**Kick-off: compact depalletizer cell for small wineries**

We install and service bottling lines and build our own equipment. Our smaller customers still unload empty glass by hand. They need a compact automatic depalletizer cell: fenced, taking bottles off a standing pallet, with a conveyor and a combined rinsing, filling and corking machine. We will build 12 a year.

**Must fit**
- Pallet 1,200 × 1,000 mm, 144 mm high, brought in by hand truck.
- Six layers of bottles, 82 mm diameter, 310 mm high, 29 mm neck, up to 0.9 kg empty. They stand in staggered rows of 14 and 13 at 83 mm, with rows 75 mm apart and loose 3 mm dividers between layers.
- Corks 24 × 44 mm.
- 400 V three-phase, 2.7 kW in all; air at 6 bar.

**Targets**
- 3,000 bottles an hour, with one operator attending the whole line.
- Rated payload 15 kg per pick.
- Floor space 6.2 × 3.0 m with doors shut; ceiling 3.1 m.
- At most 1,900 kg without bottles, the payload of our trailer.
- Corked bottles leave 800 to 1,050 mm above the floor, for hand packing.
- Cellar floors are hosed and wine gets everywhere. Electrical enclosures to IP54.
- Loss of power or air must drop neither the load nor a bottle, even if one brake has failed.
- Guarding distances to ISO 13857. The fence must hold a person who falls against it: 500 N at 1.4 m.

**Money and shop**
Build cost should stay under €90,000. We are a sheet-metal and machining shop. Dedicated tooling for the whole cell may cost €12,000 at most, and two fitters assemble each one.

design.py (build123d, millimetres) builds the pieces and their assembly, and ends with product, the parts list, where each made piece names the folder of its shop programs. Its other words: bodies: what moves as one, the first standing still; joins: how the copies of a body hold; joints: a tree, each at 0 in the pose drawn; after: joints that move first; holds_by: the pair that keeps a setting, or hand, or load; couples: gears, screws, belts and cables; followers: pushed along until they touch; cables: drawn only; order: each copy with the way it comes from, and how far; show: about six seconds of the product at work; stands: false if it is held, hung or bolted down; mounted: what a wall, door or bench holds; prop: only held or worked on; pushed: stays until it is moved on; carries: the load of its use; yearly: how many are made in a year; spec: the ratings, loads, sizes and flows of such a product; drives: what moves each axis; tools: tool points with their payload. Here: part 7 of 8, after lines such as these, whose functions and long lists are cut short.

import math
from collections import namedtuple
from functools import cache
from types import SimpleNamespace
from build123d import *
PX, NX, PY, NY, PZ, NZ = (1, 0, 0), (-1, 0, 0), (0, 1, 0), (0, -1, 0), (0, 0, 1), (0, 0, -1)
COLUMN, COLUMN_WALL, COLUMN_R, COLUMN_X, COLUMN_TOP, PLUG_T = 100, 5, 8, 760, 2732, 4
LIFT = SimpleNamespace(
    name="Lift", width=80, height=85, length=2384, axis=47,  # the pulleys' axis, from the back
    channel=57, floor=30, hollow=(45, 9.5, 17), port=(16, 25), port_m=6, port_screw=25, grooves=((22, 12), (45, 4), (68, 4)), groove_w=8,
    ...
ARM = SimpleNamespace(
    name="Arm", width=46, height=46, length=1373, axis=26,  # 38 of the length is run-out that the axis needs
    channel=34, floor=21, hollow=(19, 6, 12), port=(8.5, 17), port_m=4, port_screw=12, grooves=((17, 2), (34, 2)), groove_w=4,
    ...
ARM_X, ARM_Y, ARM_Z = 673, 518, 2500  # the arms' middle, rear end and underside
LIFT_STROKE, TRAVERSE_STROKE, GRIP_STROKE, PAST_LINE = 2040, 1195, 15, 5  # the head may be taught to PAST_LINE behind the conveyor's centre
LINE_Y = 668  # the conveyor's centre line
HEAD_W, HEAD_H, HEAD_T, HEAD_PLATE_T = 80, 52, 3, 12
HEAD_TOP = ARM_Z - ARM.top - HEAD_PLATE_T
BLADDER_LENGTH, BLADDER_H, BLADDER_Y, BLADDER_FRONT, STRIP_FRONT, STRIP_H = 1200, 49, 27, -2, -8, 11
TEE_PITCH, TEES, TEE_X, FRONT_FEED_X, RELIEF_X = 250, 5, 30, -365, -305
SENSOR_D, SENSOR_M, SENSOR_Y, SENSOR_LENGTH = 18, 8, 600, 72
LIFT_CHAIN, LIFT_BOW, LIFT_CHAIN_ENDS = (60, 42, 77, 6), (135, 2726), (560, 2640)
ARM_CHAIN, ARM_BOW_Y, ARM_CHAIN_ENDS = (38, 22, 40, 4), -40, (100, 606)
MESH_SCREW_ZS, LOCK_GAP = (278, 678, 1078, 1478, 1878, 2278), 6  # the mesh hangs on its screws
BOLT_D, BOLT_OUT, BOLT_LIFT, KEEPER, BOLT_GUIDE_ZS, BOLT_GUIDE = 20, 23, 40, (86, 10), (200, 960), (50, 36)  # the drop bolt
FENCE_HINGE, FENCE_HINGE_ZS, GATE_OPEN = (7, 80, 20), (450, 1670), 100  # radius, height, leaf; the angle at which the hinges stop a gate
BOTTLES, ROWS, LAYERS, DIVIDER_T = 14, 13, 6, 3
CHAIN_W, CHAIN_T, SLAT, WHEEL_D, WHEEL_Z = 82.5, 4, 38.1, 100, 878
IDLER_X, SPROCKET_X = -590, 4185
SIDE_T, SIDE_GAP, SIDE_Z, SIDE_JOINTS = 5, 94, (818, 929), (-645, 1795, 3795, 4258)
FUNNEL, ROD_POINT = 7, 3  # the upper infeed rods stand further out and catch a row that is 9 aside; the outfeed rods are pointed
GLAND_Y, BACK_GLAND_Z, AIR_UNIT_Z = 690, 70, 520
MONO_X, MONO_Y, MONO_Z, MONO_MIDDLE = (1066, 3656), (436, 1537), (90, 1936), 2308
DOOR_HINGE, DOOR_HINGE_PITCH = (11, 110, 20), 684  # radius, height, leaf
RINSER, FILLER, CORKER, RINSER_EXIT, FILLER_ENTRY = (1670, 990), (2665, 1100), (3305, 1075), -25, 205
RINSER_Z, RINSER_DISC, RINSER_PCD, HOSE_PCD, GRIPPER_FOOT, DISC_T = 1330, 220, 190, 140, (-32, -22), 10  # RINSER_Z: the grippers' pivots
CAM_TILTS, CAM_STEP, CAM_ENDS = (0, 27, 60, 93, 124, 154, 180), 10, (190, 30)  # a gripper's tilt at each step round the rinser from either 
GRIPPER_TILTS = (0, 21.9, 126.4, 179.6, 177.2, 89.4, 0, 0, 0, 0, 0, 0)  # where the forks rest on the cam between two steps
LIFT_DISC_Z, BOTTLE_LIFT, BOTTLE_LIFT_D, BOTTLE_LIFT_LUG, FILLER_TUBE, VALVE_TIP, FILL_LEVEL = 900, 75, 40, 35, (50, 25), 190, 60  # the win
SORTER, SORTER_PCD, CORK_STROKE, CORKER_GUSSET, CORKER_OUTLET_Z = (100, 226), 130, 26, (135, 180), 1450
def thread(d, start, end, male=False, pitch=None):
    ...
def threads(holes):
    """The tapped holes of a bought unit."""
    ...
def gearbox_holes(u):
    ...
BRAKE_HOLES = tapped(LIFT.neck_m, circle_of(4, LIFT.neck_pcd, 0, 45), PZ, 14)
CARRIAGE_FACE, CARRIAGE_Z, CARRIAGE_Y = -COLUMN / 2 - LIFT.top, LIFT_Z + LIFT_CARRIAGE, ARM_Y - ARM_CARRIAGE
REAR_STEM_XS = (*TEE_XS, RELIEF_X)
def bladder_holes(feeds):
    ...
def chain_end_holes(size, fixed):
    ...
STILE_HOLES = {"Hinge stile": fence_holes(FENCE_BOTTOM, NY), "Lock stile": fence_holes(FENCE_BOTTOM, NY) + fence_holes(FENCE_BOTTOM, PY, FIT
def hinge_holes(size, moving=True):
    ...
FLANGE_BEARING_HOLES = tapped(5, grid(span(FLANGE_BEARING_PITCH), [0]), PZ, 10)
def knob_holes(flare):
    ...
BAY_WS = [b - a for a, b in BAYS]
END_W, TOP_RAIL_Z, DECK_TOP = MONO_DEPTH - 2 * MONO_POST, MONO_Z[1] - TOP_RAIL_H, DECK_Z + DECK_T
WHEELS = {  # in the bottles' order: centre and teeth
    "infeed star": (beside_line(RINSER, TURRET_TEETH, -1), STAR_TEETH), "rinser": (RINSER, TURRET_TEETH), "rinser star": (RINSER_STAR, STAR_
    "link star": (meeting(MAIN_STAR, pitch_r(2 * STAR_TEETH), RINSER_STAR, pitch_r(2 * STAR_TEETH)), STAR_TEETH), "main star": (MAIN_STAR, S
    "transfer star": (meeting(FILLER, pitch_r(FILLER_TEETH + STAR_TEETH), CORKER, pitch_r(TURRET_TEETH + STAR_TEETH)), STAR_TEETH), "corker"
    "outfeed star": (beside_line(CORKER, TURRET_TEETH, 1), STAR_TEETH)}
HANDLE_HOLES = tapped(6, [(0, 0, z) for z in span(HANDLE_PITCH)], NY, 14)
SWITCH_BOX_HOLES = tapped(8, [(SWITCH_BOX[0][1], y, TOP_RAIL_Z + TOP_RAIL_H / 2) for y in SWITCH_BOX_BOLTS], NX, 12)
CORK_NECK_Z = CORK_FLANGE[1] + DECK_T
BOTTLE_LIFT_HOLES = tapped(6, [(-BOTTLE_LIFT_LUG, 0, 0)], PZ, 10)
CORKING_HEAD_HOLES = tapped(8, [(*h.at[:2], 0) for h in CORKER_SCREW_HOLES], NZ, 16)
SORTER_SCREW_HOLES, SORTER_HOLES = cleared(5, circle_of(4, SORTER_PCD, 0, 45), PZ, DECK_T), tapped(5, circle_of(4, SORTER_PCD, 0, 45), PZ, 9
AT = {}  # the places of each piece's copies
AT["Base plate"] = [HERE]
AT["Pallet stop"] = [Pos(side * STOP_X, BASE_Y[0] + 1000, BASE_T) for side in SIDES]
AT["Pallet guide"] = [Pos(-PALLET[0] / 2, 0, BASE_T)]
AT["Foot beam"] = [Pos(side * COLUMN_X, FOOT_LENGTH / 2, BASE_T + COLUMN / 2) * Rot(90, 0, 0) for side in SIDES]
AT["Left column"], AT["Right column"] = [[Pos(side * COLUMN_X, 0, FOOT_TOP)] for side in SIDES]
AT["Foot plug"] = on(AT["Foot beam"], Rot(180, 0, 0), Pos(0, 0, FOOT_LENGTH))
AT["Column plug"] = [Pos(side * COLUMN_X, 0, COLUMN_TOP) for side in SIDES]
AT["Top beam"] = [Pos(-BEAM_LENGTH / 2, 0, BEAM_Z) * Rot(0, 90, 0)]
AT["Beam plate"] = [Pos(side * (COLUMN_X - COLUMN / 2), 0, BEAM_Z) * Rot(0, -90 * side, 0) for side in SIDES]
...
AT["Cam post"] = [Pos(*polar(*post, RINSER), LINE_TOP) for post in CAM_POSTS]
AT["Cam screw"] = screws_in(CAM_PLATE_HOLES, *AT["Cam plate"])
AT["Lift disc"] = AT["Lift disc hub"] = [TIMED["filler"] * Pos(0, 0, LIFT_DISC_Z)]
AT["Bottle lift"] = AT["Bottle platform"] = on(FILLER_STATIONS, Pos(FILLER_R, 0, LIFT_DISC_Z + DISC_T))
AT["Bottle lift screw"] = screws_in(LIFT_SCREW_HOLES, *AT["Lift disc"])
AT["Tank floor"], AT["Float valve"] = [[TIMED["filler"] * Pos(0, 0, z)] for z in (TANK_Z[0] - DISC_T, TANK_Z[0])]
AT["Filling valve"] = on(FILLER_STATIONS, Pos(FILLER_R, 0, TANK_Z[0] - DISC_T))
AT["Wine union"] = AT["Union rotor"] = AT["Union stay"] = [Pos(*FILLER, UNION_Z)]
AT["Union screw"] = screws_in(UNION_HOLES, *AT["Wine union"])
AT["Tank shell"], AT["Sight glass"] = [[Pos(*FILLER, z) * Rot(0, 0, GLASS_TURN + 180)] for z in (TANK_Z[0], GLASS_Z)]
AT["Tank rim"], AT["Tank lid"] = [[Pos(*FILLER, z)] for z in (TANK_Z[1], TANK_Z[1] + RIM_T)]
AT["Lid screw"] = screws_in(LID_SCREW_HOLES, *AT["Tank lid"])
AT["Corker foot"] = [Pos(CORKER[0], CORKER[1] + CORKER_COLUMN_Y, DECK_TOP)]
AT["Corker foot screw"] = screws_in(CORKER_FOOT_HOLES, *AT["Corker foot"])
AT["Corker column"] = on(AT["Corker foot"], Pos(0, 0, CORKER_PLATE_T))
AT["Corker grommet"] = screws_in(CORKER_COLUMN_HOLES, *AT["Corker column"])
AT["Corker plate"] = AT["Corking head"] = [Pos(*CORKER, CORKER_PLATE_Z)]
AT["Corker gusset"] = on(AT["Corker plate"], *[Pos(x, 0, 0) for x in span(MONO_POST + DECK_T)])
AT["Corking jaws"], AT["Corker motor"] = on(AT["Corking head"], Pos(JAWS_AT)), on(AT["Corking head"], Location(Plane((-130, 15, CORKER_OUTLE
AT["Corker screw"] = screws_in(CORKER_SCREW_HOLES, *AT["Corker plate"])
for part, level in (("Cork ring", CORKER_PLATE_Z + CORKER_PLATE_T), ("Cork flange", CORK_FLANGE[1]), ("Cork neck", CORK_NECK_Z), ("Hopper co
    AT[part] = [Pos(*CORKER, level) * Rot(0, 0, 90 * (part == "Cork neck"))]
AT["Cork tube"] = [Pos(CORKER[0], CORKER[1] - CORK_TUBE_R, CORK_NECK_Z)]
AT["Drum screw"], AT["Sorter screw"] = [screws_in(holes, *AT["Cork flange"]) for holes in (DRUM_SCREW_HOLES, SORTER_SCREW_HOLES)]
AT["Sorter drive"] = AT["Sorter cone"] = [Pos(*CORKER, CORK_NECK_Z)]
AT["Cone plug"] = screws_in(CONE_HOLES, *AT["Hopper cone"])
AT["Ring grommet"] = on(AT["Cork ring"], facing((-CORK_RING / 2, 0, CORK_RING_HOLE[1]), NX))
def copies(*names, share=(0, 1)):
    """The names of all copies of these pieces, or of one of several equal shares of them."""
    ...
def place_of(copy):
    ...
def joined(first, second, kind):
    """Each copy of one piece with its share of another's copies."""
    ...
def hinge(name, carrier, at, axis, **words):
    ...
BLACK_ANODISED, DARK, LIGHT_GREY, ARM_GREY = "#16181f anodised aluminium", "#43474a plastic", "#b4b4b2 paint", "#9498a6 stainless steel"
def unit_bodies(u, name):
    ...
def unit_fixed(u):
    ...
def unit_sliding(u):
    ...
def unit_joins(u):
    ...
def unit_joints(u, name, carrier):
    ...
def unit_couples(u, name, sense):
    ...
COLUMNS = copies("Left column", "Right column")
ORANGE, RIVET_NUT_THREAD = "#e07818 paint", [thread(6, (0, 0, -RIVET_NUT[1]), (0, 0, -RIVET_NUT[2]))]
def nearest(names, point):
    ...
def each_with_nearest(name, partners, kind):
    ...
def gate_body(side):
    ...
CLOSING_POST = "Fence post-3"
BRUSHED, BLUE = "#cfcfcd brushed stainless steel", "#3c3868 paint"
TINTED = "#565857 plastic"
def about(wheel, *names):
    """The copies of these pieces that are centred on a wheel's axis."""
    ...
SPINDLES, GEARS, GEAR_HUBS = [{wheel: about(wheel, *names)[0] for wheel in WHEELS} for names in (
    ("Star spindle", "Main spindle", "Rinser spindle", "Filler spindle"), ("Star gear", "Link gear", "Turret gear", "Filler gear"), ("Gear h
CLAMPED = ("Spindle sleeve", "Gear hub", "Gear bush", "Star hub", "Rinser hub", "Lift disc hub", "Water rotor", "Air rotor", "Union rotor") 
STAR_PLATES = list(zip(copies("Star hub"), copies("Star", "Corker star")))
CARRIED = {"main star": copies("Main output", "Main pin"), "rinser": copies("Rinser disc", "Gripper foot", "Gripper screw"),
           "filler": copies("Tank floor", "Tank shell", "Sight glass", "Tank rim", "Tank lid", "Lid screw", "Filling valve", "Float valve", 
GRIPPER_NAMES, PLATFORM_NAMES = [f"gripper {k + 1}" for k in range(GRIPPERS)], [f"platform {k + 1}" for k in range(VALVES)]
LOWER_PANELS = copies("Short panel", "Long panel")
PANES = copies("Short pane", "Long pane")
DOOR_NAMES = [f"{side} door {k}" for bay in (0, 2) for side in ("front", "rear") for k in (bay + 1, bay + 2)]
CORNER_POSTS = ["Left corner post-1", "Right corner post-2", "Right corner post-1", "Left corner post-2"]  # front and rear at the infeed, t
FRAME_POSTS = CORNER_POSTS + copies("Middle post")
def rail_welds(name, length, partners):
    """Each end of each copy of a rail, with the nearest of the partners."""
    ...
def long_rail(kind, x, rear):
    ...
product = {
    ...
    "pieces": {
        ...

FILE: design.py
        "Arm motor coupling": {"bought": "jaw coupling with clamp hubs 25 x 34, 10/12, 9 N m", "material": "aluminium", "finish": "aluminium"},
        "Lift gearbox": {"bought": "planetary gearbox size 80, 20:1, 110 N m, with clamp hub", "material": "steel", "finish": LIGHT_GREY, "grams": 2000, "threads": threads(gearbox_holes(LIFT))},
        "Arm gearbox": {"bought": "planetary gearbox size 60, 5:1, 30 N m, with clamp hub", "material": "steel", "finish": LIGHT_GREY, "grams": 700, "threads": threads(gearbox_holes(ARM))},
        "Lift gear output": {"bought": "planetary gearbox size 80, 20:1, 110 N m, with clamp hub", "material": "steel", "finish": "steel", "grams": 800},
        "Arm gear output": {"bought": "planetary gearbox size 60, 5:1, 30 N m, with clamp hub", "material": "steel", "finish": "steel", "grams": 220},
        "Lift gear input": {"bought": "planetary gearbox size 80, 20:1, 110 N m, with clamp hub", "material": "steel", "finish": "steel", "grams": 200},
        "Arm gear input": {"bought": "planetary gearbox size 60, 5:1, 30 N m, with clamp hub", "material": "steel", "finish": "steel", "grams": 80},
        "Lift motor": {"bought": "servo motor 400 V 750 W, 2.4 N m, with absolute encoder and 24 V brake of 3.2 N m", "material": "aluminium", "finish": LIGHT_GREY, "grams": 2600},
        "Arm motor": {"bought": "servo motor 400 V 400 W, 1.27 N m, with absolute encoder", "material": "aluminium", "finish": LIGHT_GREY, "grams": 1100},
        "Lift rotor": {"bought": "servo motor 400 V 750 W, 2.4 N m, with absolute encoder and 24 V brake of 3.2 N m", "material": "steel", "finish": "steel", "grams": 900},
        "Arm rotor": {"bought": "servo motor 400 V 400 W, 1.27 N m, with absolute encoder", "material": "steel", "finish": "steel", "grams": 350},
        "Lift motor screw": {"bought": "ISO4762 M6x25", "finish": "stainless steel"},
        "Arm motor screw": {"bought": "ISO4762 M4x20", "finish": "stainless steel"},
        "Lift cross coupling": {"bought": "rigid line shaft coupling with split clamp hubs 20/40, 190 N m", "material": "steel", "finish": "steel"},
        "Arm cross coupling": {"bought": "line shaft coupling with split clamp hubs 10/16, 12 N m", "material": "aluminium", "finish": "aluminium"},
        "Lift cross shaft": {"folder": "lift_cross_shaft", "material": "stainless steel 304", "finish": "stainless steel"},
        "Arm cross shaft": {"folder": "arm_cross_shaft", "material": "stainless steel 304", "finish": "stainless steel"},
        "Lift brake shaft": {"folder": "lift_second_shaft", "material": "steel C45", "finish": "steel"},
        "Lift brake cover": {"folder": "lift_drive_cover", "material": "aluminium 6061-T6", "finish": BLACK_ANODISED},
        "Lift brake": {"bought": "toothed holding brake 24 V 20 W, 80 N m, shut without current, with clamp hub", "material": "steel", "finish": "blackened steel", "grams": 1500, "threads": threads(BRAKE_HOLES)},
        "Lift brake hub": {"bought": "toothed holding brake 24 V 20 W, 80 N m, shut without current, with clamp hub", "material": "steel", "finish": "steel"},
        "Lift brake screw": {"bought": "ISO4762 M5x16", "finish": "stainless steel"},
        "Left bracket": {"folder": "left_bracket", "material": "stainless steel 304", "finish": "stainless steel"},
        "Right bracket": {"folder": "right_bracket", "material": "stainless steel 304", "finish": "stainless steel"},
        "Bracket screw": {"bought": "ISO10642 M6x20", "finish": "stainless steel"},
        "Tongue screw": {"bought": "ISO10642 M5x16", "finish": "stainless steel"},
        "Tongue pin": {"bought": "spring pin ISO 8752 10 x 16", "material": "stainless steel", "finish": "stainless steel"},
        "Left arm tube": {"folder": "left_arm_tube", "material": "stainless steel 304", "finish": ARM_GREY},
        "Right arm tube": {"folder": "right_arm_tube", "material": "stainless steel 304", "finish": ARM_GREY},
        "Arm bolt": {"bought": "ISO7380 M4x25", "finish": "stainless steel"},
        "Arm plug": {"bought": "tube plug 50 x 50", "material": "HDPE", "finish": DARK},
        "Head plate": {"folder": "head_plate", "material": "stainless steel 304", "finish": ARM_GREY},
        "Head plate screw": {"bought": "ISO4762 M4x20", "finish": "stainless steel"},
        "Head channel": {"folder": "head_channel", "material": "stainless steel 304", "finish": "stainless steel"},
        "Head screw": {"bought": "ISO4762 M6x12", "finish": "stainless steel"},
        "Rear bladder back": {"bought": "pneumatic bladder actuator 1200 x 49 with clamp strip and six stems", "material": "rubber", "finish": "black rubber", "grams": 900, "threads": threads(bladder_holes(REAR_STEM_XS))},
        "Rear bladder face": {"bought": "pneumatic bladder actuator 1200 x 49 with clamp strip and six stems", "material": "rubber", "finish": "black rubber", "grams": 250},
        "Front bladder back": {"bought": "pneumatic bladder actuator 1200 x 49 with clamp strip and one stem", "material": "rubber", "finish": "black rubber", "grams": 900, "threads": threads(bladder_holes([-FRONT_FEED_X]))},
        "Front bladder face": {"bought": "pneumatic bladder actuator 1200 x 49 with clamp strip and one stem", "material": "rubber", "finish": "black rubber", "grams": 250},
        "Strip screw": {"bought": "ISO7380 M5x10", "finish": "stainless steel"},
        "Air tee": {"bought": "push-in tee fitting 8 mm, M6", "material": "brass", "finish": "#8c8c8c plastic", "threads": [thread(6, (0, 0, 0), (0, 0, -10), True)]},
        "Air elbow": {"bought": "push-in elbow fitting 8 mm, M6", "material": "brass", "finish": "#8c8c8c plastic", "threads": [thread(6, (0, 0, 0), (0, 0, -10), True)]},
        "Relief valve": {"bought": "air relief valve 1.5 bar, M6", "material": "brass", "finish": "#8c8c8c plastic", "threads": [thread(6, (0, 0, 0), (0, 0, -9), True)]},
        "Layer sensor": {"bought": "through-beam light barrier 24 V 1 W with side optics, sender and receiver, M8 stem", "material": "stainless steel", "finish": "stainless steel", "grams": 60, "threads": [thread(SENSOR_M, (0, 0, 0), (0, 0, -HEAD_PLATE_T), True)]},
        "Lift chain": {"bought": "cable chain 60 x 42 with end brackets", "material": "PA6", "finish": DARK},
        "Arm chain": {"bought": "cable chain 38 x 22 with end brackets", "material": "PA6", "finish": DARK},
        "Lift chain foot": {"bought": "cable chain 60 x 42 with end brackets", "material": "PA6", "finish": LIGHT_GREY},
        "Arm chain foot": {"bought": "cable chain 38 x 22 with end brackets", "material": "PA6", "finish": LIGHT_GREY},
        "Lift chain head": {"bought": "cable chain 60 x 42 with end brackets", "material": "PA6", "finish": LIGHT_GREY, "threads": threads(chain_end_holes(LIFT_CHAIN, False))},
        "Arm chain head": {"bought": "cable chain 38 x 22 with end brackets", "material": "PA6", "finish": LIGHT_GREY, "threads": threads(chain_end_holes(ARM_CHAIN, False))},
        "Lift switch": {"bought": "magnetic limit switch 24 V PNP, normally closed, with slot clamp", "material": "PA6", "finish": LIGHT_GREY},
        "Arm switch": {"bought": "magnetic limit switch 24 V PNP, normally closed, with slot clamp", "material": "PA6", "finish": LIGHT_GREY},
        "Column grommet": {"bought": "cable grommet 24", "material": "rubber", "finish": "black rubber"},
        "Arm grommet": {"bought": "cable grommet 24", "material": "rubber", "finish": "black rubber"},
        "Chain carrier": {"folder": "chain_carrier", "material": "stainless steel 304", "finish": "stainless steel"},
        "Column earth stud": {"bought": "weld-on earth terminal with two M6 studs", "material": "stainless steel", "finish": "stainless steel"},
        "Carrier earth stud": {"bought": "weld-on earth stud M6", "material": "stainless steel", "finish": "stainless steel"},
        "Lift chain screw": {"bought": "ISO4762 M5x14", "finish": "stainless steel"},
        "Carrier screw": {"bought": "ISO4762 M5x12", "finish": "stainless steel"},
        "Upright": {"folder": "upright", "material": "stainless steel 304", "finish": "stainless steel"},
        "Arm chain screw": {"bought": "ISO7380 M4x8", "finish": "stainless steel"},
        "Upright screw": {"bought": "ISO7380 M5x14", "finish": "stainless steel"},
        "Upright nut": {"bought": "ISO7040 M5", "finish": "stainless steel"},
        "Post foot": {"folder": "post_foot", "material": "mild steel S235", "finish": ORANGE},
        "Fence post": {"folder": "fence_post", "material": "mild steel S235", "finish": ORANGE},
        "Fence corner": {"folder": "fence_corner", "material": "mild steel S235", "finish": ORANGE},
        "Button corner": {"folder": "button_corner", "material": "mild steel S235", "finish": ORANGE},
        "Panel post": {"folder": "panel_post", "material": "mild steel S235", "finish": ORANGE},
        "Closing strip": {"folder": "closing_strip", "material": "mild steel S235", "finish": ORANGE},
        "Gate strip": {"folder": "gate_strip", "material": "mild steel S235", "finish": ORANGE},
        "Hinge stile": {"folder": "hinge_stile", "material": "mild steel S235", "finish": ORANGE},
        "Lock stile": {"folder": "lock_stile", "material": "mild steel S235", "finish": ORANGE},
        "Post nut": {"bought": "blind rivet nut M6, knurled, flush head", "material": "steel", "finish": "zinc steel", "threads": RIVET_NUT_THREAD},
        "Stile nut": {"bought": "blind rivet nut M6, knurled, flush head", "material": "steel", "finish": "zinc steel", "threads": RIVET_NUT_THREAD},
        "Fence earth stud": {"bought": "weld-on earth stud M6", "material": "stainless steel", "finish": "stainless steel"},
        "Door rail": {"folder": "door_rail", "material": "mild steel S235", "finish": ORANGE},
        "Post plug": {"bought": "tube plug 40 x 40", "material": "HDPE", "finish": "#f0701e plastic"},
        "Stile plug": {"bought": "tube plug 40 x 40", "material": "HDPE", "finish": "#f0701e plastic"},
        "Gate hinge": {"bought": "weld-on hinge 80 with stop at 100 degrees", "material": "steel", "finish": ORANGE},
        "Gate hinge leaf": {"bought": "weld-on hinge 80 with stop at 100 degrees", "material": "steel", "finish": ORANGE},
        "Front mesh": {"bought": "welded wire mesh 12 x 40 x 2, 394 wide", "material": "steel", "finish": "black paint"},
        "Right mesh": {"bought": "welded wire mesh 12 x 40 x 2, 1350 wide", "material": "steel", "finish": "black paint"},
        "Left mesh": {"bought": "welded wire mesh 12 x 40 x 2, 1860 wide", "material": "steel", "finish": "black paint"},
        "Long rear mesh": {"bought": "welded wire mesh 12 x 40 x 2, 1142 wide", "material": "steel", "finish": "black paint"},
        "Short rear mesh": {"bought": "welded wire mesh 12 x 40 x 2, 798 wide", "material": "steel", "finish": "black paint"},
        "Door mesh": {"bought": "welded wire mesh 12 x 40 x 2, 666 wide", "material": "steel", "finish": "black paint"},
        "Mesh clip": {"bought": "mesh clamp clip 30 x 48", "material": "steel", "finish": ORANGE},
        "Door mesh clip": {"bought": "mesh clamp clip 30 x 48", "material": "steel", "finish": ORANGE},
        "Mesh screw": {"bought": "ISO7380 M6x20", "finish": ORANGE},
        "Door mesh screw": {"bought": "ISO7380 M6x20", "finish": ORANGE},
        "Door switch": {"bought": "RFID guard lock 24 V 6 W with solenoid bolt, 1000 N, two channels, escape release", "material": "PA6", "finish": "black plastic", "grams": 250},
        "Door actuator": {"bought": "coded strike for the bolt", "material": "PA6", "finish": "black plastic", "grams": 120},
        "Door switch screw": {"bought": "ISO4762 M6x20", "finish": "stainless steel"},
        "Bolt guide": {"bought": "gate drop bolt 20 x 1150 with two weld-on guides", "material": "steel", "finish": ORANGE},
        "Drop bolt": {"bought": "gate drop bolt 20 x 1150 with two weld-on guides", "material": "steel", "finish": "zinc steel"},
        "Bolt socket": {"bought": "floor keeper 86 x 10 for a 20 mm bolt", "material": "stainless steel", "finish": "stainless steel"},
        "Gate station": {"bought": "control station 24 V with emergency stop, two channels, and reset button, IP65", "material": "PC", "finish": LIGHT_GREY, "grams": 380},
        "Operator panel": {"bought": "operator panel 24 V 15 W with 7 inch touch screen, emergency stop and start button", "material": "ABS", "finish": LIGHT_GREY, "grams": 2500},
        "Main switch": {"bought": "enclosed main switch 400 V 25 A, three poles, lockable, IP65", "material": "PC", "finish": LIGHT_GREY, "grams": 450},
        "Panel screw": {"bought": "ISO4762 M6x25", "finish": "stainless steel"},
        "Pallet": {"bought": "pallet 1200 x 1000", "material": "pine", "finish": "#6b4e16 paint", "prop": True, "grams": 28000},
        "Bottle layer": {"bought": "layer of 176 empty wine bottles", "material": "glass", "finish": "#1d2012 paint", "prop": True, "grams": 88000},
        "Divider": {"bought": "plastic layer divider 1200 x 1000", "material": "PP", "finish": "#0c3a5e plastic", "prop": True, "grams": 1200},
        "Infeed side": {"folder": "infeed_side", "material": "stainless steel 304", "finish": BRUSHED},
        "Middle side": {"folder": "middle_side", "material": "stainless steel 304", "finish": BRUSHED},
        "Outfeed front side": {"folder": "outfeed_front_side", "material": "stainless steel 304", "finish": BRUSHED},
        "Outfeed rear side": {"folder": "outfeed_rear_side", "material": "stainless steel 304", "finish": BRUSHED},
        "Upper tie": {"folder": "upper_tie", "material": "stainless steel 304", "finish": "stainless steel"},
        "Lower tie": {"folder": "lower_tie", "material": "stainless steel 304", "finish": "stainless steel"},
        "Guard tie": {"folder": "lower_tie", "material": "stainless steel 304", "finish": "stainless steel"},
        "Return shoe": {"folder": "return_shoe", "material": "HDPE", "finish": "#2f6a24 plastic"},
        "Shoe screw": {"bought": "ISO10642 M5x10", "finish": "stainless steel"},
        "Stand screw": {"bought": "ISO10642 M5x16", "finish": "stainless steel"},
        "Stand nut": {"bought": "ISO7040 M5", "finish": "stainless steel"},
        "Bed": {"folder": "bed", "material": "HDPE", "finish": "#2f6a24 plastic"},
        "Bed screw": {"bought": "ISO10642 M5x16", "finish": "stainless steel"},
        "Splice": {"folder": "splice", "material": "stainless steel 304", "finish": BRUSHED},
        "Splice screw": {"bought": "ISO7380 M5x8", "finish": "stainless steel"},
        "End guard": {"folder": "end_guard", "material": "stainless steel 304", "finish": BRUSHED},
        "Belly plate": {"folder": "belly_plate", "material": "stainless steel 304", "finish": BRUSHED},
        "Belly screw": {"bought": "ISO7380 M5x8", "finish": "stainless steel"},
        "Slat chain": {"bought": "slat conveyor chain 82.5 x 38.1", "material": "acetal (POM)", "finish": "#6e3018 plastic", "grams": 8200},
        "Idler wheel": {"bought": "grooved idler wheel 100 for slat chain, bore 20", "material": "acetal (POM)", "finish": "white plastic"},
        "Idler axle": {"folder": "idler_axle", "material": "stainless steel 304", "finish": "stainless steel"},
        "Axle screw": {"bought": "ISO7380 M8x20", "finish": "stainless steel"},
        "Worm case": {"bought": "worm gear motor 400 V 250 W, 25:1, 30 N m", "material": "aluminium", "finish": "#3b56b4 paint", "grams": 2000},
        "Worm output": {"bought": "worm gear motor 400 V 250 W, 25:1, 30 N m", "material": "steel", "finish": "steel"},
        "Conveyor motor": {"bought": "worm gear motor 400 V 250 W, 25:1, 30 N m", "material": "aluminium", "finish": "#8a8a8a paint", "grams": 4800},
        "Worm screw": {"bought": "ISO4762 M5x12", "finish": "stainless steel"},
        "Sprocket": {"bought": "split sprocket for 38.1 slat chain, double-cut, 7.5 working teeth (15 seats), pitch diameter 93.7, with keyway and clamp screws", "material": "PA6", "finish": "black plastic"},
        "Flange bearing": {"bought": "flange bearing unit 20, sealed, with clamp collar", "material": "stainless steel", "finish": "stainless steel", "threads": threads(FLANGE_BEARING_HOLES)},
        "Flange bearing ring": {"bought": "flange bearing unit 20, sealed, with clamp collar", "material": "stainless steel", "finish": "stainless steel"},
        "Flange bearing screw": {"bought": "ISO7380 M5x12", "finish": "stainless steel"},
        "Guide bracket": {"bought": "guide rail bracket with clamp for two 12 mm rods", "material": "PA6", "finish": "black plastic", "grams": 190, "threads": threads(knob_holes(0))},
        "Infeed bracket": {"bought": "guide rail bracket with offset clamp for two 12 mm rods", "material": "PA6", "finish": "black plastic", "grams": 190, "threads": threads(knob_holes(FUNNEL))},
        "Guide screw": {"bought": "ISO4762 M5x16", "finish": "stainless steel"},
        "Guide knob": {"bought": "star knob 50, M8 x 14", "material": "PA6", "finish": "black plastic", "threads": [thread(8, (0, 0, 0), (0, 0, -14), True)]},
        "Infeed rod": {"folder": "infeed_rod", "material": "stainless steel 304", "finish": BRUSHED},
        "Star rod": {"folder": "star_rod", "material": "stainless steel 304", "finish": BRUSHED},
        "Front outfeed rod": {"folder": "front_outfeed_rod", "material": "stainless steel 304", "finish": BRUSHED},
        "Rear outfeed rod": {"folder": "rear_outfeed_rod", "material": "stainless steel 304", "finish": BRUSHED},
        "Lane sensor": {"bought": "laser distance sensor 24 V 2 W, 2.5 m, with bracket", "material": "PA6", "finish": "black plastic", "grams": 160},
        "Queue sensor": {"bought": "photocell for glass 24 V 1 W, with bracket", "material": "PA6", "finish": "black plastic", "grams": 110},
        "Sensor screw": {"bought": "ISO4762 M5x16", "finish": "stainless steel"},
        "Outfeed station": {"bought": "control station 24 V with emergency stop, two channels, IP65", "material": "PC", "finish": LIGHT_GREY, "grams": 250},
        "Station screw": {"bought": "ISO7380 M6x10", "finish": "stainless steel"},
        "Cabinet": {"folder": "cabinet", "material": "steel DC01", "finish": BLUE},
        "Cabinet back": {"folder": "cabinet_back", "material": "steel DC01", "finish": BLUE},
        "Cabinet cover": {"folder": "cabinet_cover", "material": "steel DC01", "finish": BLUE},
        "Cover handle": {"bought": "weld-on bow handle 120", "material": "steel", "finish": BLUE},
        "Gasket": {"bought": "self-adhesive closed-cell EPDM foam gasket 10 x 4.5", "material": "foam", "finish": "black rubber"},
        "Cabinet screw": {"bought": "ISO7380 M5x8", "finish": "stainless steel"},
        "Standoff": {"bought": "STANDOFF M5x5"},
        "Conveyor earth stud": {"bought": "weld-on earth stud M6", "material": "stainless steel", "finish": "stainless steel"},
        "Cover earth stud": {"bought": "weld-on earth stud M6", "material": "stainless steel", "finish": "stainless steel"},
        "Inner earth stud": {"bought": "weld-on earth stud M6", "material": "stainless steel", "finish": "stainless steel"},
        "Earth bar": {"bought": "weld-on earth terminal with four M6 studs", "material": "stainless steel", "finish": "stainless steel"},
        "Mounting plate": {"folder": "mounting_plate", "material": "mild steel S235", "finish": "zinc steel"},
        "Mounting bar": {"folder": "mounting_bar", "material": "mild steel S235", "finish": BLUE},
        "Mounting screw": {"bought": "ISO4762 M6x12", "finish": "stainless steel"},
        "Lift drive": {"bought": "servo drive 400 V 1000 W, 9 A peak, with safe torque off and brake output", "material": "aluminium", "finish": DARK, "grams": 1700},
        "Traverse drive": {"bought": "servo drive 400 V 400 W, 4 A peak, with safe torque off", "material": "aluminium", "finish": DARK, "grams": 1400},
        "Inverter": {"bought": "frequency inverter 400 V 370 W with safe torque off", "material": "ABS", "finish": DARK, "grams": 1100},
        "Brake resistor": {"bought": "braking resistor 100 ohm 200 W", "material": "aluminium", "finish": "aluminium", "grams": 550},
        "Controller": {"bought": "PLC 24 V 12 W, 24 inputs, 16 outputs", "material": "ABS", "finish": DARK, "grams": 600},
        "Safety relay": {"bought": "safety relay 24 V for two zones, two channels, with delayed contacts and brake output", "material": "ABS", "finish": "yellow plastic", "grams": 300},
        "Power supply": {"bought": "power supply 400 V to 24 V 120 W", "material": "aluminium", "finish": "aluminium", "grams": 700},
        "Terminal strip": {"bought": "terminal strip 2.5 mm2 with earth terminals", "material": "PA6", "finish": "grey plastic", "grams": 700},
        "Contactor": {"bought": "pair of contactors 400 V 9 A, 24 V coils", "material": "PA6", "finish": "grey plastic", "grams": 650},
        "Line contactor": {"bought": "pair of contactors 400 V 9 A, 24 V coils", "material": "PA6", "finish": "grey plastic", "grams": 650},
        "Breaker": {"bought": "circuit breakers 400 V 10 A, three poles, three of them", "material": "PA6", "finish": "white plastic", "grams": 1000},
        "Line filter": {"bought": "line filter 400 V 10 A", "material": "aluminium", "finish": "aluminium", "grams": 800},
        "Device screw": {"bought": "ISO7380 M4x8", "finish": "stainless steel"},
        "Small gland": {"bought": "cable gland M12 with clamp nut, 3 to 6.5, IP68", "material": "PA6", "finish": "grey plastic"},
        "Large gland": {"bought": "cable gland M20 with clamp nut, 7 to 13, IP68", "material": "brass", "finish": "nickel"},
        "Air unit": {"bought": "filter regulator G1/4 with pressure switch, check valve and bistable 3/2 valve 24 V 2 W", "material": "aluminium", "finish": LIGHT_GREY, "grams": 650},
        "Air unit screw": {"bought": "ISO7380 M5x10", "finish": "stainless steel"},
        "Photocell": {"bought": "photocell M12 24 V 1 W with clamp nuts", "material": "stainless steel", "finish": "stainless steel", "grams": 30},
        "Left corner post": {"folder": "left_corner_post", "material": "stainless steel 304", "finish": BRUSHED},
        "Right corner post": {"folder": "right_corner_post", "material": "stainless steel 304", "finish": BRUSHED},
        "Middle post": {"folder": "middle_post", "material": "stainless steel 304", "finish": BRUSHED},
        "Short sill": {"folder": "short_sill", "material": "stainless steel 304", "finish": BRUSHED},
        "Long sill": {"folder": "long_sill", "material": "stainless steel 304", "finish": BRUSHED},
        "End sill": {"folder": "end_sill", "material": "stainless steel 304", "finish": BRUSHED},
        "Drive bearer": {"folder": "drive_bearer", "material": "stainless steel 304", "finish": BRUSHED},
        "Short deck rail": {"folder": "short_deck_rail", "material": "stainless steel 304", "finish": BRUSHED},
        "Long deck rail": {"folder": "long_deck_rail", "material": "stainless steel 304", "finish": BRUSHED},
        "End deck rail": {"folder": "end_deck_rail", "material": "stainless steel 304", "finish": BRUSHED},
        "Deck bearer": {"folder": "deck_bearer", "material": "stainless steel 304", "finish": BRUSHED},
        "Foot pad": {"folder": "foot_pad", "material": "stainless steel 304", "finish": "stainless steel"},
        "Levelling foot": {"bought": "levelling foot 110, M16", "material": "stainless steel", "finish": LIGHT_GREY, "grams": 700, "threads": [thread(16, (0, 0, MONO_Z[0] + 40), (0, 0, 40), True)]},
        "Foot nut": {"bought": "ISO4032 M16", "finish": "stainless steel"},
        "Gap plate": {"folder": "gap_plate", "material": "stainless steel 304", "finish": BRUSHED},
        "Monoblock earth stud": {"bought": "weld-on earth stud M6", "material": "stainless steel", "finish": "stainless steel"},
        "Deck": {"folder": "deck", "material": "stainless steel 304", "finish": BRUSHED},
        "Short rim": {"folder": "short_rim", "material": "stainless steel 304", "finish": BRUSHED},
        "Long rim": {"folder": "long_rim", "material": "stainless steel 304", "finish": BRUSHED},
        "End rim": {"folder": "end_rim", "material": "stainless steel 304", "finish": BRUSHED},
        "Deck gland": {"bought": "cable gland M20 with long thread and clamp nut, 7 to 13, IP68", "material": "brass", "finish": "nickel"},
        "Conveyor pad": {"folder": "conveyor_pad", "material": "stainless steel 304", "finish": "stainless steel"},
        "End panel": {"folder": "end_panel", "material": "stainless steel 304", "finish": BRUSHED},
        "Short panel": {"folder": "short_panel", "material": "stainless steel 304", "finish": BRUSHED},
        "Long panel": {"folder": "long_panel", "material": "stainless steel 304", "finish": BRUSHED},
        "Panel hook": {"folder": "panel_hook", "material": "stainless steel 304", "finish": "stainless steel"},
        "Lock tab": {"folder": "lock_tab", "material": "stainless steel 304", "finish": "stainless steel"},
        "Panel lock": {"bought": "screw lock M8 with square key socket", "material": "steel", "finish": "black paint", "threads": [thread(8, (0, 0, 0), (0, 0, -16), True)]},
        "Front top rail": {"folder": "front_top_rail", "material": "stainless steel 304", "finish": BRUSHED},
        "Rear top rail": {"folder": "rear_top_rail", "material": "stainless steel 304", "finish": BRUSHED},
        "Left top rail": {"folder": "left_top_rail", "material": "stainless steel 304", "finish": BRUSHED},
        "Right top rail": {"folder": "right_top_rail", "material": "stainless steel 304", "finish": BRUSHED},
        "Gusset": {"folder": "gusset", "material": "stainless steel 304", "finish": BRUSHED},
        "Lamp gusset": {"folder": "lamp_gusset", "material": "stainless steel 304", "finish": BRUSHED},
        "Switch box": {"bought": "stainless enclosure 1230 x 690 x 236, with the monoblock's PLC, screen, emergency stop, 24 V supply and inverters 400 V 750 W and 370 W", "material": "stainless steel", "finish": LIGHT_GREY, "grams": 55000, "threads": threads(SWITCH_BOX_HOLES)},
        "Switch box screw": {"bought": "ISO7380 M8x12", "finish": "stainless steel"},
        "Short pane": {"folder": "short_pane", "material": "PC", "finish": TINTED},
        "Long pane": {"folder": "long_pane", "material": "PC", "finish": TINTED},
        "End pane": {"folder": "end_pane", "material": "PC", "finish": "clear"},
        "Pane tab": {"folder": "pane_tab", "material": "stainless steel 304", "finish": BRUSHED},
        "End pane screw": {"bought": "flange screw M6 x 16, flange 24", "material": "stainless steel", "finish": "stainless steel", "threads": [thread(6, (0, 0, 0), (0, 0, -16), True)]},
        "Door hinge": {"bought": "stainless hinge 110 with stop", "material": "stainless steel", "finish": "#949494 paint"},
        "Door hinge leaf": {"bought": "stainless hinge 110 with stop", "material": "stainless steel", "finish": "#949494 paint", "threads": threads(hinge_holes(DOOR_HINGE))},
        "Hinge screw": {"bought": "flange screw M6 x 16, flange 24", "material": "stainless steel", "finish": "#6a6a6a stainless steel", "threads": [thread(6, (0, 0, 0), (0, 0, -16), True)]},
        "Hinge nut": {"bought": "blind rivet nut M6, knurled, flush head, stainless", "material": "stainless steel", "finish": "stainless steel", "threads": RIVET_NUT_THREAD},
        "Post screw": {"bought": "ISO4762 M6x20", "finish": "stainless steel"},
        "Guard magnet": {"bought": "coded magnet with latching force, 30 N", "material": "PA6", "finish": "black plastic", "grams": 25},
        "Guard switch": {"bought": "non-contact safety switch 24 V 1 W for two doors, with edge clamp", "material": "PA6", "finish": LIGHT_GREY},
        "Handle": {"bought": "tubular handle 22, 950 between its M6 feet", "material": "stainless steel", "finish": BRUSHED, "grams": 850, "threads": threads(HANDLE_HOLES)},
        "Handle screw": {"bought": "flange screw M6 x 20, flange 24", "material": "steel", "finish": "black paint", "threads": [thread(6, (0, 0, 0), (0, 0, -20), True)]},
        "Spindle unit": {"bought": "flanged double bearing unit 40, sealed, with clamp collar", "material": "cast iron", "finish": LIGHT_GREY},
        "Spindle sleeve": {"bought": "flanged double bearing unit 40, sealed, with clamp collar", "material": "steel", "finish": "steel"},
        "Unit screw": {"bought": "ISO4762 M8x20", "finish": "stainless steel"},
        "Star spindle": {"folder": "star_spindle", "material": "stainless steel 304", "finish": "stainless steel"},
        "Main spindle": {"folder": "main_spindle", "material": "stainless steel 304", "finish": "stainless steel"},
        "Rinser spindle": {"folder": "rinser_spindle", "material": "stainless steel 304", "finish": "stainless steel"},
        "Filler spindle": {"folder": "filler_spindle", "material": "stainless steel 304", "finish": "stainless steel"},
        "Star gear": {"folder": "star_gear", "material": "acetal (POM)", "finish": "white plastic"},
        "Link gear": {"folder": "link_gear", "material": "mild steel S235", "finish": "blackened steel"},
        "Turret gear": {"folder": "turret_gear", "material": "mild steel S235", "finish": "blackened steel"},
        "Filler gear": {"folder": "filler_gear", "material": "mild steel S235", "finish": "blackened steel"},
        "Gear bush": {"bought": "keyless clamp bush 40 x 65", "material": "steel", "finish": "steel"},
        "Gear hub": {"bought": "keyless clamp hub 40 x 65 x 25 with flange and drive pins", "material": "steel", "finish": "steel"},
        "Star": {"folder": "star", "material": "HDPE", "finish": "white plastic"},
        "Corker star": {"folder": "corker_star", "material": "HDPE", "finish": "white plastic"},
        "Star hub": {"bought": "keyless clamp hub 40 x 65 x 20 with flange and drive pins, stainless", "material": "stainless steel", "finish": "stainless steel"},
        "Drive plate": {"folder": "drive_plate", "material": "stainless steel 304", "finish": "stainless steel"},
        "Main gearbox": {"bought": "worm gear motor 400 V 750 W, 80:1, with encoder, slip clutch set to 200 N m, cross-drilled hollow shaft", "material": "aluminium", "finish": "#3b56b4 paint", "grams": 12000},
        "Main output": {"bought": "worm gear motor 400 V 750 W, 80:1, with encoder, slip clutch set to 200 N m, cross-drilled hollow shaft", "material": "steel", "finish": "steel"},
        "Main pin": {"bought": "spring pin ISO 8752 12 x 60", "material": "stainless steel", "finish": "stainless steel"},
        "Main motor": {"bought": "worm gear motor 400 V 750 W, 80:1, with encoder, slip clutch set to 200 N m, cross-drilled hollow shaft", "material": "aluminium", "finish": "#8a8a8a paint", "grams": 9000},
        "Main screw": {"bought": "ISO4762 M10x25", "finish": "stainless steel"},
        "Table": {"folder": "table", "material": "stainless steel 304", "finish": "stainless steel"},
        "Table post": {"folder": "table_post", "material": "stainless steel 304", "finish": "stainless steel"},
        "Table screw": {"bought": "ISO10642 M6x16", "finish": "stainless steel"},
        "Infeed guide": {"folder": "infeed_guide", "material": "HDPE", "finish": "white plastic"},
        "Rinser guide": {"folder": "rinser_guide", "material": "HDPE", "finish": "white plastic"},
        "Link guide": {"folder": "link_guide", "material": "HDPE", "finish": "white plastic"},
        "Main guide": {"folder": "main_guide", "material": "HDPE", "finish": "white plastic"},
        "Transfer guide": {"folder": "transfer_guide", "material": "HDPE", "finish": "white plastic"},
        "Corker guide": {"folder": "corker_guide", "material": "HDPE", "finish": "white plastic"},
        "Outfeed guide": {"folder": "outfeed_guide", "material": "HDPE", "finish": "white plastic"},
        "Guide post": {"folder": "guide_post", "material": "stainless steel 304", "finish": "stainless steel"},
        "Guide spacer": {"bought": "spacer sleeve 6.4 x 16 x 20", "material": "stainless steel", "finish": "stainless steel"},
        "Star guide knob": {"bought": "star knob 32, M6 x 70", "material": "PA6", "finish": "black plastic", "threads": [thread(6, (0, 0, 0), (0, 0, -70), True)]},
        "Water distributor": {"bought": "rotary water distributor, bore 40 with clamp collar, 12 outlets", "material": "acetal (POM)", "finish": "white plastic"},
        "Water rotor": {"bought": "rotary water distributor, bore 40 with clamp collar, 12 outlets", "material": "stainless steel", "finish": "stainless steel"},
        "Air distributor": {"bought": "rotary air distributor, bore 50 with clamp collar, 16 outlets", "material": "acetal (POM)", "finish": "white plastic"},
        "Air rotor": {"bought": "rotary air distributor, bore 50 with clamp collar, 16 outlets", "material": "stainless steel", "finish": "stainless steel"},
        "Distributor screw": {"bought": "ISO4762 M8x20", "finish": "stainless steel"},
        "Drip pan": {"bought": "stainless pan GN 1/1 x 65 with drain", "material": "stainless steel", "finish": "stainless steel"},
        "Air regulator": {"bought": "air regulator 0.5 to 3 bar for 10 mm hose, gauge in its knob, with seal and clamp nut", "material": "aluminium", "finish": LIGHT_GREY, "grams": 350},
        "Rinser disc": {"folder": "rinser_disc", "material": "stainless steel 304", "finish": "stainless steel"},
        "Rinser hub": {"bought": "keyless clamp hub 40 x 65 x 10 with flange and drive pins, stainless", "material": "stainless steel", "finish": "stainless steel"},
        "Gripper foot": {"bought": "rinser gripper with sprung neck jaws, pivot and nozzle", "material": "PA6", "finish": "#5560c0 plastic", "grams": 60},
        "Rinser gripper": {"bought": "rinser gripper with sprung neck jaws, pivot and nozzle", "material": "PA6", "finish": "#5560c0 plastic", "grams": 390},
        "Gripper screw": {"bought": "ISO4762 M8x20", "finish": "stainless steel"},
        "Rinser cam": {"folder": "rinser_cam", "material": "stainless steel 304", "finish": "stainless steel"},
        "Cam plate": {"folder": "cam_plate", "material": "stainless steel 304", "finish": "stainless steel"},
        "Cam post": {"folder": "cam_post", "material": "stainless steel 304", "finish": "stainless steel"},
        "Cam screw": {"bought": "ISO4762 M8x20", "finish": "stainless steel"},
        "Lift disc": {"folder": "lift_disc", "material": "stainless steel 304", "finish": "stainless steel"},
        "Lift disc hub": {"bought": "keyless clamp hub 50 x 65 x 10 with flange and drive pins, stainless", "material": "stainless steel", "finish": "stainless steel"},
        "Tank floor": {"folder": "tank_floor", "material": "stainless steel 304", "finish": BRUSHED},
        "Bottle lift": {"bought": "pneumatic cylinder 25 x 75, spring return, non-rotating, with bottle platform", "material": "stainless steel", "finish": "stainless steel", "grams": 550, "threads": threads(BOTTLE_LIFT_HOLES)},
        "Bottle platform": {"bought": "pneumatic cylinder 25 x 75, spring return, non-rotating, with bottle platform", "material": "stainless steel", "finish": "stainless steel", "grams": 400},
        "Bottle lift screw": {"bought": "ISO4762 M6x20", "finish": "stainless steel"},
        "Filling valve": {"bought": "gravity filling valve with vent tube and sealing washer, M16", "material": "stainless steel", "finish": "stainless steel", "grams": 700, "threads": [thread(16, (0, 0, 0), (0, 0, DISC_T), True)]},
        "Float valve": {"bought": "weld-on float valve DN25", "material": "stainless steel", "finish": "stainless steel", "grams": 1300},
        "Wine union": {"bought": "hygienic rotary union DN25 with clamp socket", "material": "stainless steel", "finish": "stainless steel"},
        "Union rotor": {"bought": "hygienic rotary union DN25 with clamp socket", "material": "stainless steel", "finish": "stainless steel"},
        "Union stay": {"folder": "union_stay", "material": "stainless steel 304", "finish": "stainless steel"},
        "Union screw": {"bought": "ISO4762 M6x16", "finish": "stainless steel"},
        "Tank shell": {"folder": "tank_shell", "material": "stainless steel 304", "finish": BRUSHED},
        "Sight glass": {"bought": "weld-on sight glass DN80", "material": "stainless steel", "finish": LIGHT_GREY, "grams": 1800},
        "Tank rim": {"folder": "tank_rim", "material": "stainless steel 304", "finish": BRUSHED},
        "Tank lid": {"folder": "tank_lid", "material": "stainless steel 304", "finish": BRUSHED},
        "Lid screw": {"bought": "ISO10642 M6x16", "finish": "stainless steel"},
        "Corker foot": {"folder": "corker_foot", "material": "stainless steel 304", "finish": "stainless steel"},
        "Corker foot screw": {"bought": "ISO4762 M8x20", "finish": "stainless steel"},
        "Corker column": {"folder": "corker_column", "material": "stainless steel 304", "finish": BRUSHED},
        "Corker gusset": {"folder": "corker_gusset", "material": "stainless steel 304", "finish": BRUSHED},
        "Corker grommet": {"bought": "cable grommet 24", "material": "rubber", "finish": "black rubber"},
        "Corker plate": {"folder": "corker_plate", "material": "stainless steel 304", "finish": BRUSHED},
        "Corking head": {"bought": "corking head with four jaws, return spring, cork feed and gear motor 400 V 370 W", "material": "stainless steel", "finish": BRUSHED, "grams": 35000, "threads": threads(CORKING_HEAD_HOLES)},
        "Corking jaws": {"bought": "corking head with four jaws, return spring, cork feed and gear motor 400 V 370 W", "material": "stainless steel", "finish": "stainless steel", "grams": 3000},
        "Corker motor": {"bought": "corking head with four jaws, return spring, cork feed and gear motor 400 V 370 W", "material": "aluminium", "finish": "#8a8a8a paint", "grams": 6000},
        "Corker screw": {"bought": "ISO4762 M8x25", "finish": "stainless steel"},
        "Cork ring": {"folder": "cork_ring", "material": "stainless steel 304", "finish": "#5058a8 paint"},
        "Ring grommet": {"bought": "cable grommet 12", "material": "rubber", "finish": "black rubber"},
        "Cork flange": {"folder": "cork_flange", "material": "stainless steel 304", "finish": BRUSHED},
        "Cork neck": {"folder": "cork_neck", "material": "stainless steel 304", "finish": BRUSHED},
        "Cork tube": {"folder": "cork_tube", "material": "stainless steel 304", "finish": BRUSHED},
        "Hopper cone": {"folder": "hopper_cone", "material": "stainless steel 304", "finish": BRUSHED, "inside": "#45444c brushed stainless steel"},
        "Hopper": {"folder": "hopper", "material": "stainless steel 304", "finish": BRUSHED, "inside": "#45444c brushed stainless steel"},
        "Cone plug": {"bought": "blanking plug 50", "material": "rubber", "finish": "black rubber"},
        "Drum screw": {"bought": "ISO4762 M6x45", "finish": "stainless steel"},
        "Sorter drive": {"bought": "cork sorter with gear motor 24 V 20 W", "material": "aluminium", "finish": "aluminium", "grams": 1100, "threads": threads(SORTER_HOLES)},
        "Sorter cone": {"bought": "cork sorter with gear motor 24 V 20 W", "material": "PA6", "finish": "#45444c plastic", "grams": 600},
        "Sorter screw": {"bought": "ISO4762 M5x16", "finish": "stainless steel"},
    },

    "bodies": {
        "frame": [],
        "lift": unit_sliding(LIFT) + unit_fixed(ARM) + copies("Left bracket", "Right bracket", "Bracket screw", "Tongue screw", "Tongue pin", "Left arm tube", "Right arm tube", "Arm bolt", "Arm plug",
                                                             "Chain carrier", "Carrier earth stud", "Carrier screw", "Lift chain head", "Arm chain foot", "Arm grommet") + copies("Arm chain screw", share=(0, 2)),
        "traverse": unit_sliding(ARM) + copies("Head plate", "Head plate screw", "Head channel", "Head screw", "Rear bladder back", "Front bladder back", "Strip screw", "Air tee", "Air elbow", "Relief valve",
                                              "Layer sensor", "Upright", "Upright screw", "Upright nut", "Arm chain head") + copies("Arm chain screw", share=(1, 2)),
        "rear grip": ["Rear bladder face-1"], "front grip": ["Front bladder face-1"], "lift bow": ["Lift chain-1"], "traverse bow": ["Arm chain-1"],
        **unit_bodies(LIFT, "lift"), **unit_bodies(ARM, "traverse"),
        "left gate": gate_body(0), "right gate": gate_body(1), "drop bolt": ["Drop bolt-1"],
        "conveyor": copies("Worm output", "Sprocket", "Flange bearing ring"), "conveyor idler": ["Idler wheel-1"],
        **{name: [SPINDLES[name], GEARS[name], *about(name, *CLAMPED, "Star", "Corker star"), *CARRIED.get(name, [])] for name in WHEELS},
        **{name: [copy] for name, copy in zip(GRIPPER_NAMES + PLATFORM_NAMES, copies("Rinser gripper", "Bottle platform"))}, "corking": ["Corking jaws-1"], "sorter": ["Sorter cone-1"],
        **{name: [PANES[k], *copies("Door hinge leaf", "Hinge screw", "Handle", "Handle screw", "Guard magnet", share=(k, len(PANES)))] for k, name in enumerate(DOOR_NAMES)},
    },
    "joins": [
        *joined("Base plate", "Pallet stop", "weld"), *joined("Base plate", "Pallet guide", "weld"), *joined("Base plate", "Foot beam", "weld"), ["Foot beam-1", "Left column-1", "weld"], ["Foot beam-2", "Right column-1", "weld"],  # TIG fillets
        *joined("Top beam", "Beam plate", "weld"), *joined("Foot beam", "Foot plug", "press"), ["Left column-1", "Column plug-1", "press"], ["Right column-1", "Column plug-2", "press"],
        *each_with_nearest("Ledge", COLUMNS, "weld"), *each_with_nearest("Beam nut", COLUMNS, "press"),  # rivet nuts are pulled up behind the wall
        *[[("Left", "Right")[k // 2] + " arm tube-1", plug, "press"] for k, plug in enumerate(copies("Arm plug"))],
        *joined("Left column", "Column grommet", "press"), *joined("Left arm tube", "Arm grommet", "press"),
        *[[("Left", "Right")[k // 2] + part, pin, "press"] for k, pin in enumerate(copies("Tongue pin")) for part in (" bracket-1", " arm tube-1")],  # their holes are drilled in line once the arms lie level
        ["Left column-1", "Column earth stud-1", "weld"], ["Chain carrier-1", "Carrier earth stud-1", "weld"],
        *unit_joins(LIFT), *unit_joins(ARM), ["Lift brake hub-1", "Lift brake shaft-1", "clamp"],
        *each_with_nearest("Post foot", POST_COPIES, "weld"), ["Panel post-1", "Fence earth stud-1", "weld"], *each_with_nearest("Bolt guide", STILE_COPIES, "weld"),  # MIG fillets, before the powder coat
        [CLOSING_POST, "Closing strip-1", "weld"],  # MIG stitches along both edges of the lap, before the powder coat
        ["Lock stile-1", "Gate strip-1", "weld"],  # MIG stitches, before the powder coat
        *each_with_nearest("Post plug", POST_COPIES, "press"), *each_with_nearest("Stile plug", STILE_COPIES, "press"),
        *each_with_nearest("Post nut", POST_COPIES, "press"), *each_with_nearest("Stile nut", STILE_COPIES, "press"),  # rivet nuts are pulled up behind the wall
        *[[stile, rail, "weld"] for side in (0, 1) for stile in copies(*STILE_HOLES, share=(side, 2)) for rail in copies("Door rail", share=(side, 2))],
        *[[post, leaf, "weld"] for side, post in enumerate(POST_COPIES[1:3]) for leaf in copies("Gate hinge", share=(side, 2))],
        *[[stile, leaf, "weld"] for side, stile in enumerate(copies("Hinge stile")) for leaf in copies("Gate hinge leaf", share=(side, 2))],
        *[[mesh, f"Mesh clip-{len(MESH_SCREW_ZS) * post + k + 1}", "clamp"] for mesh, first in (("Front mesh-1", 0), ("Front mesh-2", 2), ("Right mesh-1", 4), ("Left mesh-1", 6), ("Long rear mesh-1", 8), ("Short rear mesh-1", 9))
          for post in (first, first + 1) for k in range(len(MESH_SCREW_ZS))], *joined("Door mesh", "Door mesh clip", "clamp"),
        ["Pallet-1", "Base plate-1", "rests"], ["Bottle layer-1", "Pallet-1", "rests"],
        *[pair for k in range(1, LAYERS) for pair in ([f"Divider-{k}", f"Bottle layer-{k}", "rests"], [f"Bottle layer-{k + 1}", f"Divider-{k}", "rests"])],
        *[[side, tie, "weld"] for tie in copies("Upper tie", "Lower tie", "Guard tie") for x in [place_of(tie).position.X]  # TIG
          for side in (copies("Infeed side") if x < SIDE_JOINTS[1] else copies("Middle side") if x < SIDE_JOINTS[2] else copies("Outfeed front side", "Outfeed rear side"))],
        ["End guard-1", "Outfeed front side-1", "weld"], ["End guard-1", "Outfeed rear side-1", "weld"],
        ["Sprocket-1", "Worm output-1", "clamp"], ["Flange bearing ring-1", "Worm output-1", "clamp"],
        *[[rod, bracket, "clamp"] for side in (0, 1) for rod in copies("Infeed rod", share=(side, 2)) for bracket in copies("Infeed bracket", share=(side, 2))],
        *[[rod, copies("Guide bracket", share=(side, 2))[1], "clamp"] for side in (0, 1) for rod in copies("Star rod", share=(side, 2))],
        *[[rod, copies("Guide bracket", share=(side, 2))[0], "clamp"] for side, name in enumerate(("Front outfeed rod", "Rear outfeed rod")) for rod in copies(name)],
        ["Cabinet-1", "Cabinet back-1", "weld"], *[["Cabinet back-1", part, "weld"] for part in copies("Mounting bar", "Inner earth stud", "Earth bar")], *joined("Cabinet cover", "Cover handle", "weld"),
        ["Cabinet cover-1", "Cover earth stud-1", "weld"], ["Infeed side-2", "Conveyor earth stud-1", "weld"], ["Cabinet cover-1", "Gasket-1", "glue"], *joined("Cabinet", "Standoff", "press"),
        *[["Cabinet back-1" if place_of(gland).position.Y > GLAND_Y + 1 else "Cabinet-1", gland, "clamp"] for gland in copies("Small gland", "Large gland")], ["Cabinet-1", "Photocell-1", "clamp"],
        *[pair for kind in ("sill", "deck rail") for name, length in (("Short ", BAY_WS[0]), ("Long ", BAY_WS[1]), ("End ", END_W)) for pair in rail_welds(name + kind, length, FRAME_POSTS)],  # TIG
        *[[bearer, long_rail(kind, place_of(bearer).position.X, rear), "weld"] for name, kind in (("Deck bearer", "deck rail"), ("Drive bearer", "sill")) for bearer in copies(name) for rear in (0, 1)],
        *each_with_nearest("Foot pad", FRAME_POSTS, "weld"), *joined("Drive plate", "Drive bearer", "weld"), ["Union stay-1", "Drive bearer-2", "weld"],
        *[pair for name, length in (("Short sill", BAY_WS[0]), ("Long sill", BAY_WS[1]), ("End sill", END_W)) for pair in rail_welds(name, length, copies("Foot pad"))],
        *each_with_nearest("Panel hook", LOWER_PANELS, "weld"), *each_with_nearest("Pane tab", CORNER_POSTS, "weld"),
        *joined("End panel", "End sill", "weld"), *joined("End panel", "End deck rail", "weld"), *[[tab, rail, "weld"] for tab, rail in zip(copies("Lock tab"), copies("Short deck rail", "Long deck rail"))],
        *[["Deck-1", part, "weld"] for part in copies("Short deck rail", "Long deck rail", "End deck rail", "Deck bearer", "Conveyor pad", "Table post", "Short rim", "Long rim", "End rim", "Drip pan")],
        *joined("Table", "Guide post", "weld"), *joined("Table", "Cam post", "weld"), *joined("Deck", "Deck gland", "clamp"), *joined("Deck", "Air regulator", "clamp"),
        ["Gap plate-1", "End sill-1", "weld"], ["Gap plate-1", "End panel-1", "weld"], ["End deck rail-1", "Monoblock earth stud-1", "weld"],
        *each_with_nearest("Hinge nut", FRAME_POSTS, "press"),  # rivet nuts are pulled up behind the wall
        *[[f"{rail} top rail-1", CORNER_POSTS[k], "weld"] for rail, posts in (("Front", (0, 2)), ("Rear", (1, 3)), ("Left", (0, 1)), ("Right", (2, 3))) for k in posts],
        ["Front top rail-1", "Middle post-1", "weld"], ["Rear top rail-1", "Middle post-2", "weld"], *[[gusset, nearest(FRAME_POSTS, place_of(gusset).position), "weld"] for gusset in copies("Gusset", "Lamp gusset")],
        *[[switch, ("Front", "Rear")[k % 2] + " top rail-1", "clamp"] for k, switch in enumerate(copies("Guard switch"))],
        *[[part, SPINDLES[name], "clamp"] for name in WHEELS for part in about(name, *CLAMPED)], *[[GEAR_HUBS[name], GEARS[name], "clamp"] for name in WHEELS],
        *[[hub, plate, "clamp"] for hub, plate in (*STAR_PLATES, ("Rinser hub-1", "Rinser disc-1"), ("Lift disc hub-1", "Lift disc-1"))],
        *[[a + "-1", b + "-1", "press"] for a, b in (("Main pin", "Main output"), ("Main pin", "Main spindle"), ("Corker grommet", "Corker column"), ("Ring grommet", "Cork ring"), ("Cone plug", "Hopper cone"))],
        *[[a + "-1", b + "-1", "weld"] for a, b in (("Rinser cam", "Cam plate"), ("Filler spindle", "Tank floor"), ("Tank floor", "Float valve"), ("Tank floor", "Tank shell"), ("Tank shell", "Sight glass"),
                                                  ("Tank shell", "Tank rim"), ("Corker foot", "Corker column"), ("Corker column", "Corker plate"), ("Cork ring", "Cork flange"), ("Cork flange", "Cork neck"),
                                                  ("Cork flange", "Cork tube"), ("Cork neck", "Hopper cone"), ("Hopper cone", "Hopper"))],
        *joined("Corker column", "Corker gusset", "weld"), *joined("Corker plate", "Corker gusset", "weld"),
    ],
    "joints": [
        {"name": "lift", "type": "slide", "on": "frame", "moves": "lift", "at": [-COLUMN_X, CARRIAGE_FACE, CARRIAGE_Z], "axis": PZ, "range": [-LIFT_STROKE, 0], "after": {"traverse": -TRAVERSE_STROKE // 2}},  # its full stroke is over an emptied pallet
        {"name": "traverse", "type": "slide", "on": "lift", "moves": "traverse", "at": [-ARM_X, CARRIAGE_Y, ARM_Z - ARM.top], "axis": PY, "range": [PAST_LINE - TRAVERSE_STROKE, PAST_LINE]},  # to 42 past the front row
        # Each bladder swells
        {"name": "rear grip", "type": "slide", "on": "traverse", "moves": "rear grip", "at": [0, LINE_Y + BLADDER_Y, HEAD_TOP - 30], "axis": NY, "range": [0, GRIP_STROKE]},
        {"name": "front grip", "type": "slide", "on": "traverse", "moves": "front grip", "at": [0, LINE_Y - BLADDER_Y, HEAD_TOP - 30], "axis": PY, "range": [0, GRIP_STROKE]},
        *unit_joints(LIFT, "lift", "frame"), *unit_joints(ARM, "traverse", "lift"),

        {"name": "lift bow", "type": "slide", "on": "frame", "moves": "lift bow", "at": list(AT["Lift chain"][0].position), "axis": PZ, "range": [-LIFT_STROKE / 2, 0]},
        {"name": "traverse bow", "type": "slide", "on": "lift", "moves": "traverse bow", "at": list(AT["Arm chain"][0].position), "axis": PY, "range": [(PAST_LINE - TRAVERSE_STROKE) / 2, PAST_LINE / 2]},
        # The gates hang plumb and are swung by hand
        hinge("left gate", "frame", AT["Gate hinge"][0].position, NZ, range=[0, GATE_OPEN], holds_by="hand"),
        hinge("right gate", "frame", AT["Gate hinge"][2].position, PZ, range=[0, GATE_OPEN], holds_by="hand", after={"left gate": 45, "drop bolt": BOLT_LIFT}),
        {"name": "drop bolt", "type": "slide", "on": "right gate", "moves": "drop bolt", "at": list(AT["Bolt guide"][0].position), "axis": PZ, "range": [0, BOLT_LIFT], "after": {"left gate": 45}, "holds_by": "hand"},
        hinge("conveyor", "frame", (SPROCKET_X, LINE_Y, WHEEL_Z), PY), hinge("conveyor idler", "frame", (IDLER_X, LINE_Y, WHEEL_Z), PY),
        *[hinge(name, "frame", (*centre, DECK_TOP), PZ) for name, (centre, _) in WHEELS.items()],
        *[hinge(name, "rinser", foot.position, (foot * Pos(NY)).position - foot.position, range=[-tilt, CAM_TILTS[-1] - tilt], holds_by=[arm, "Rinser cam-1"])
          for name, arm, foot, tilt in zip(GRIPPER_NAMES, copies("Rinser gripper"), AT["Gripper foot"], GRIPPER_TILTS)],
        # The distributor gives a lift air only in the filling sector, clear of the stars and their guides
        *[{"name": name, "type": "slide", "on": "filler", "moves": name, "at": list(place.position), "axis": PZ, "range": [0, BOTTLE_LIFT]} for name, place in zip(PLATFORM_NAMES, AT["Bottle lift"])],
        {"name": "corking", "type": "slide", "on": "frame", "moves": "corking", "at": list(AT["Corking jaws"][0].position), "axis": NZ, "range": [0, CORK_STROKE], "holds_by": ["Corking jaws-1", "Corking head-1"]}, hinge("sorter", "frame", (*CORKER, CORK_NECK_Z), PZ),
        # The doors hang plumb and are swung by hand
        *[hinge(name, "frame", place.position, (place * Pos(PZ)).position - place.position, range=[0, 35 if k == 0 else 100], holds_by="hand") for k, (name, (place, _)) in enumerate(zip(DOOR_NAMES, DOORS))],  # the fence stops the first
    ],
    "couples": [
        # The motors drive the slides through these
        *unit_couples(LIFT, "lift", -1), *unit_couples(ARM, "traverse", 1),
        {"follows": "conveyor idler", "drive": "conveyor", "between": ["Idler wheel-1", "Sprocket-1"], "belt": "Slat chain-1"},
        *[{"follows": a, "drive": b, "ratio": -WHEELS[b][1] / WHEELS[a][1], "between": [GEARS[a], GEARS[b]]} for a, b in train_from("main star")],
    ],
    "followers": [{"joint": name, "between": [arm, "Rinser cam-1"], "pushed": True} for name, arm in zip(GRIPPER_NAMES, copies("Rinser gripper"))],
    "drives": [
        # 2.4 N m x 20 x 0.94 on a 33.4 mm radius; 74 kg at 1 m/s2 take 860 N; each of the two brakes holds that alone. Downward, the drive adds no more than 400 N
        {"joint": "lift", "by": ["Lift motor-1", "Lift rotor-1"], "rated": 1340, "peak": 3200, "speed": 500, "brake": True},
        # 1.27 N m x 5 x 0.95 on a 15.8 mm radius, the peak limited to the coupling's 9 N m. It starts and stops at 1.5 m/s2, in an emergency too, which takes 100 N and leaves the row hanging straight
        {"joint": "traverse", "by": ["Arm motor-1", "Arm rotor-1"], "rated": 380, "peak": 560, "speed": 800},
        {"joint": "rear grip", "by": ["Rear bladder back-1", "Rear bladder face-1"], "rated": 410, "peak": 610, "speed": 30},  # 1 and 1.5 bar on 14 patches of 15 x 20: friction holds 35 N a bottle, which weighs 9 at most
        {"joint": "front grip", "by": ["Front bladder back-1", "Front bladder face-1"], "rated": 410, "peak": 610, "speed": 30},
        {"joint": "conveyor", "by": ["Conveyor motor-1", "Worm output-1"], "rated": 30, "peak": 50, "speed": 336},  # 56 rpm, 7.5 slats a turn: 0.27 m/s; a full line takes 7 N m
        # A step of 45 degrees takes 0.55 s and 65 N m, and the rest after it 0.65 s: 3000 bottles an hour. It steps only when the queue has pushed a bottle into the waiting pocket, and the jaws are up
        {"joint": "main star", "by": ["Main motor-1", "Main output-1"], "rated": 200, "peak": 200, "speed": 105},
        *[{"joint": name, "by": pair, "rated": 90, "peak": 130, "speed": 150} for name, *pair in zip(PLATFORM_NAMES, copies("Bottle lift"), copies("Bottle platform"))],  # 2.2 and 3 bar, less the spring
        {"joint": "corking", "by": ["Corker motor-1", "Corking jaws-1"], "rated": 1000, "peak": 2000, "speed": 150},
        {"joint": "sorter", "by": ["Sorter drive-1", "Sorter cone-1"], "rated": 3, "peak": 6, "speed": 180},
    ],
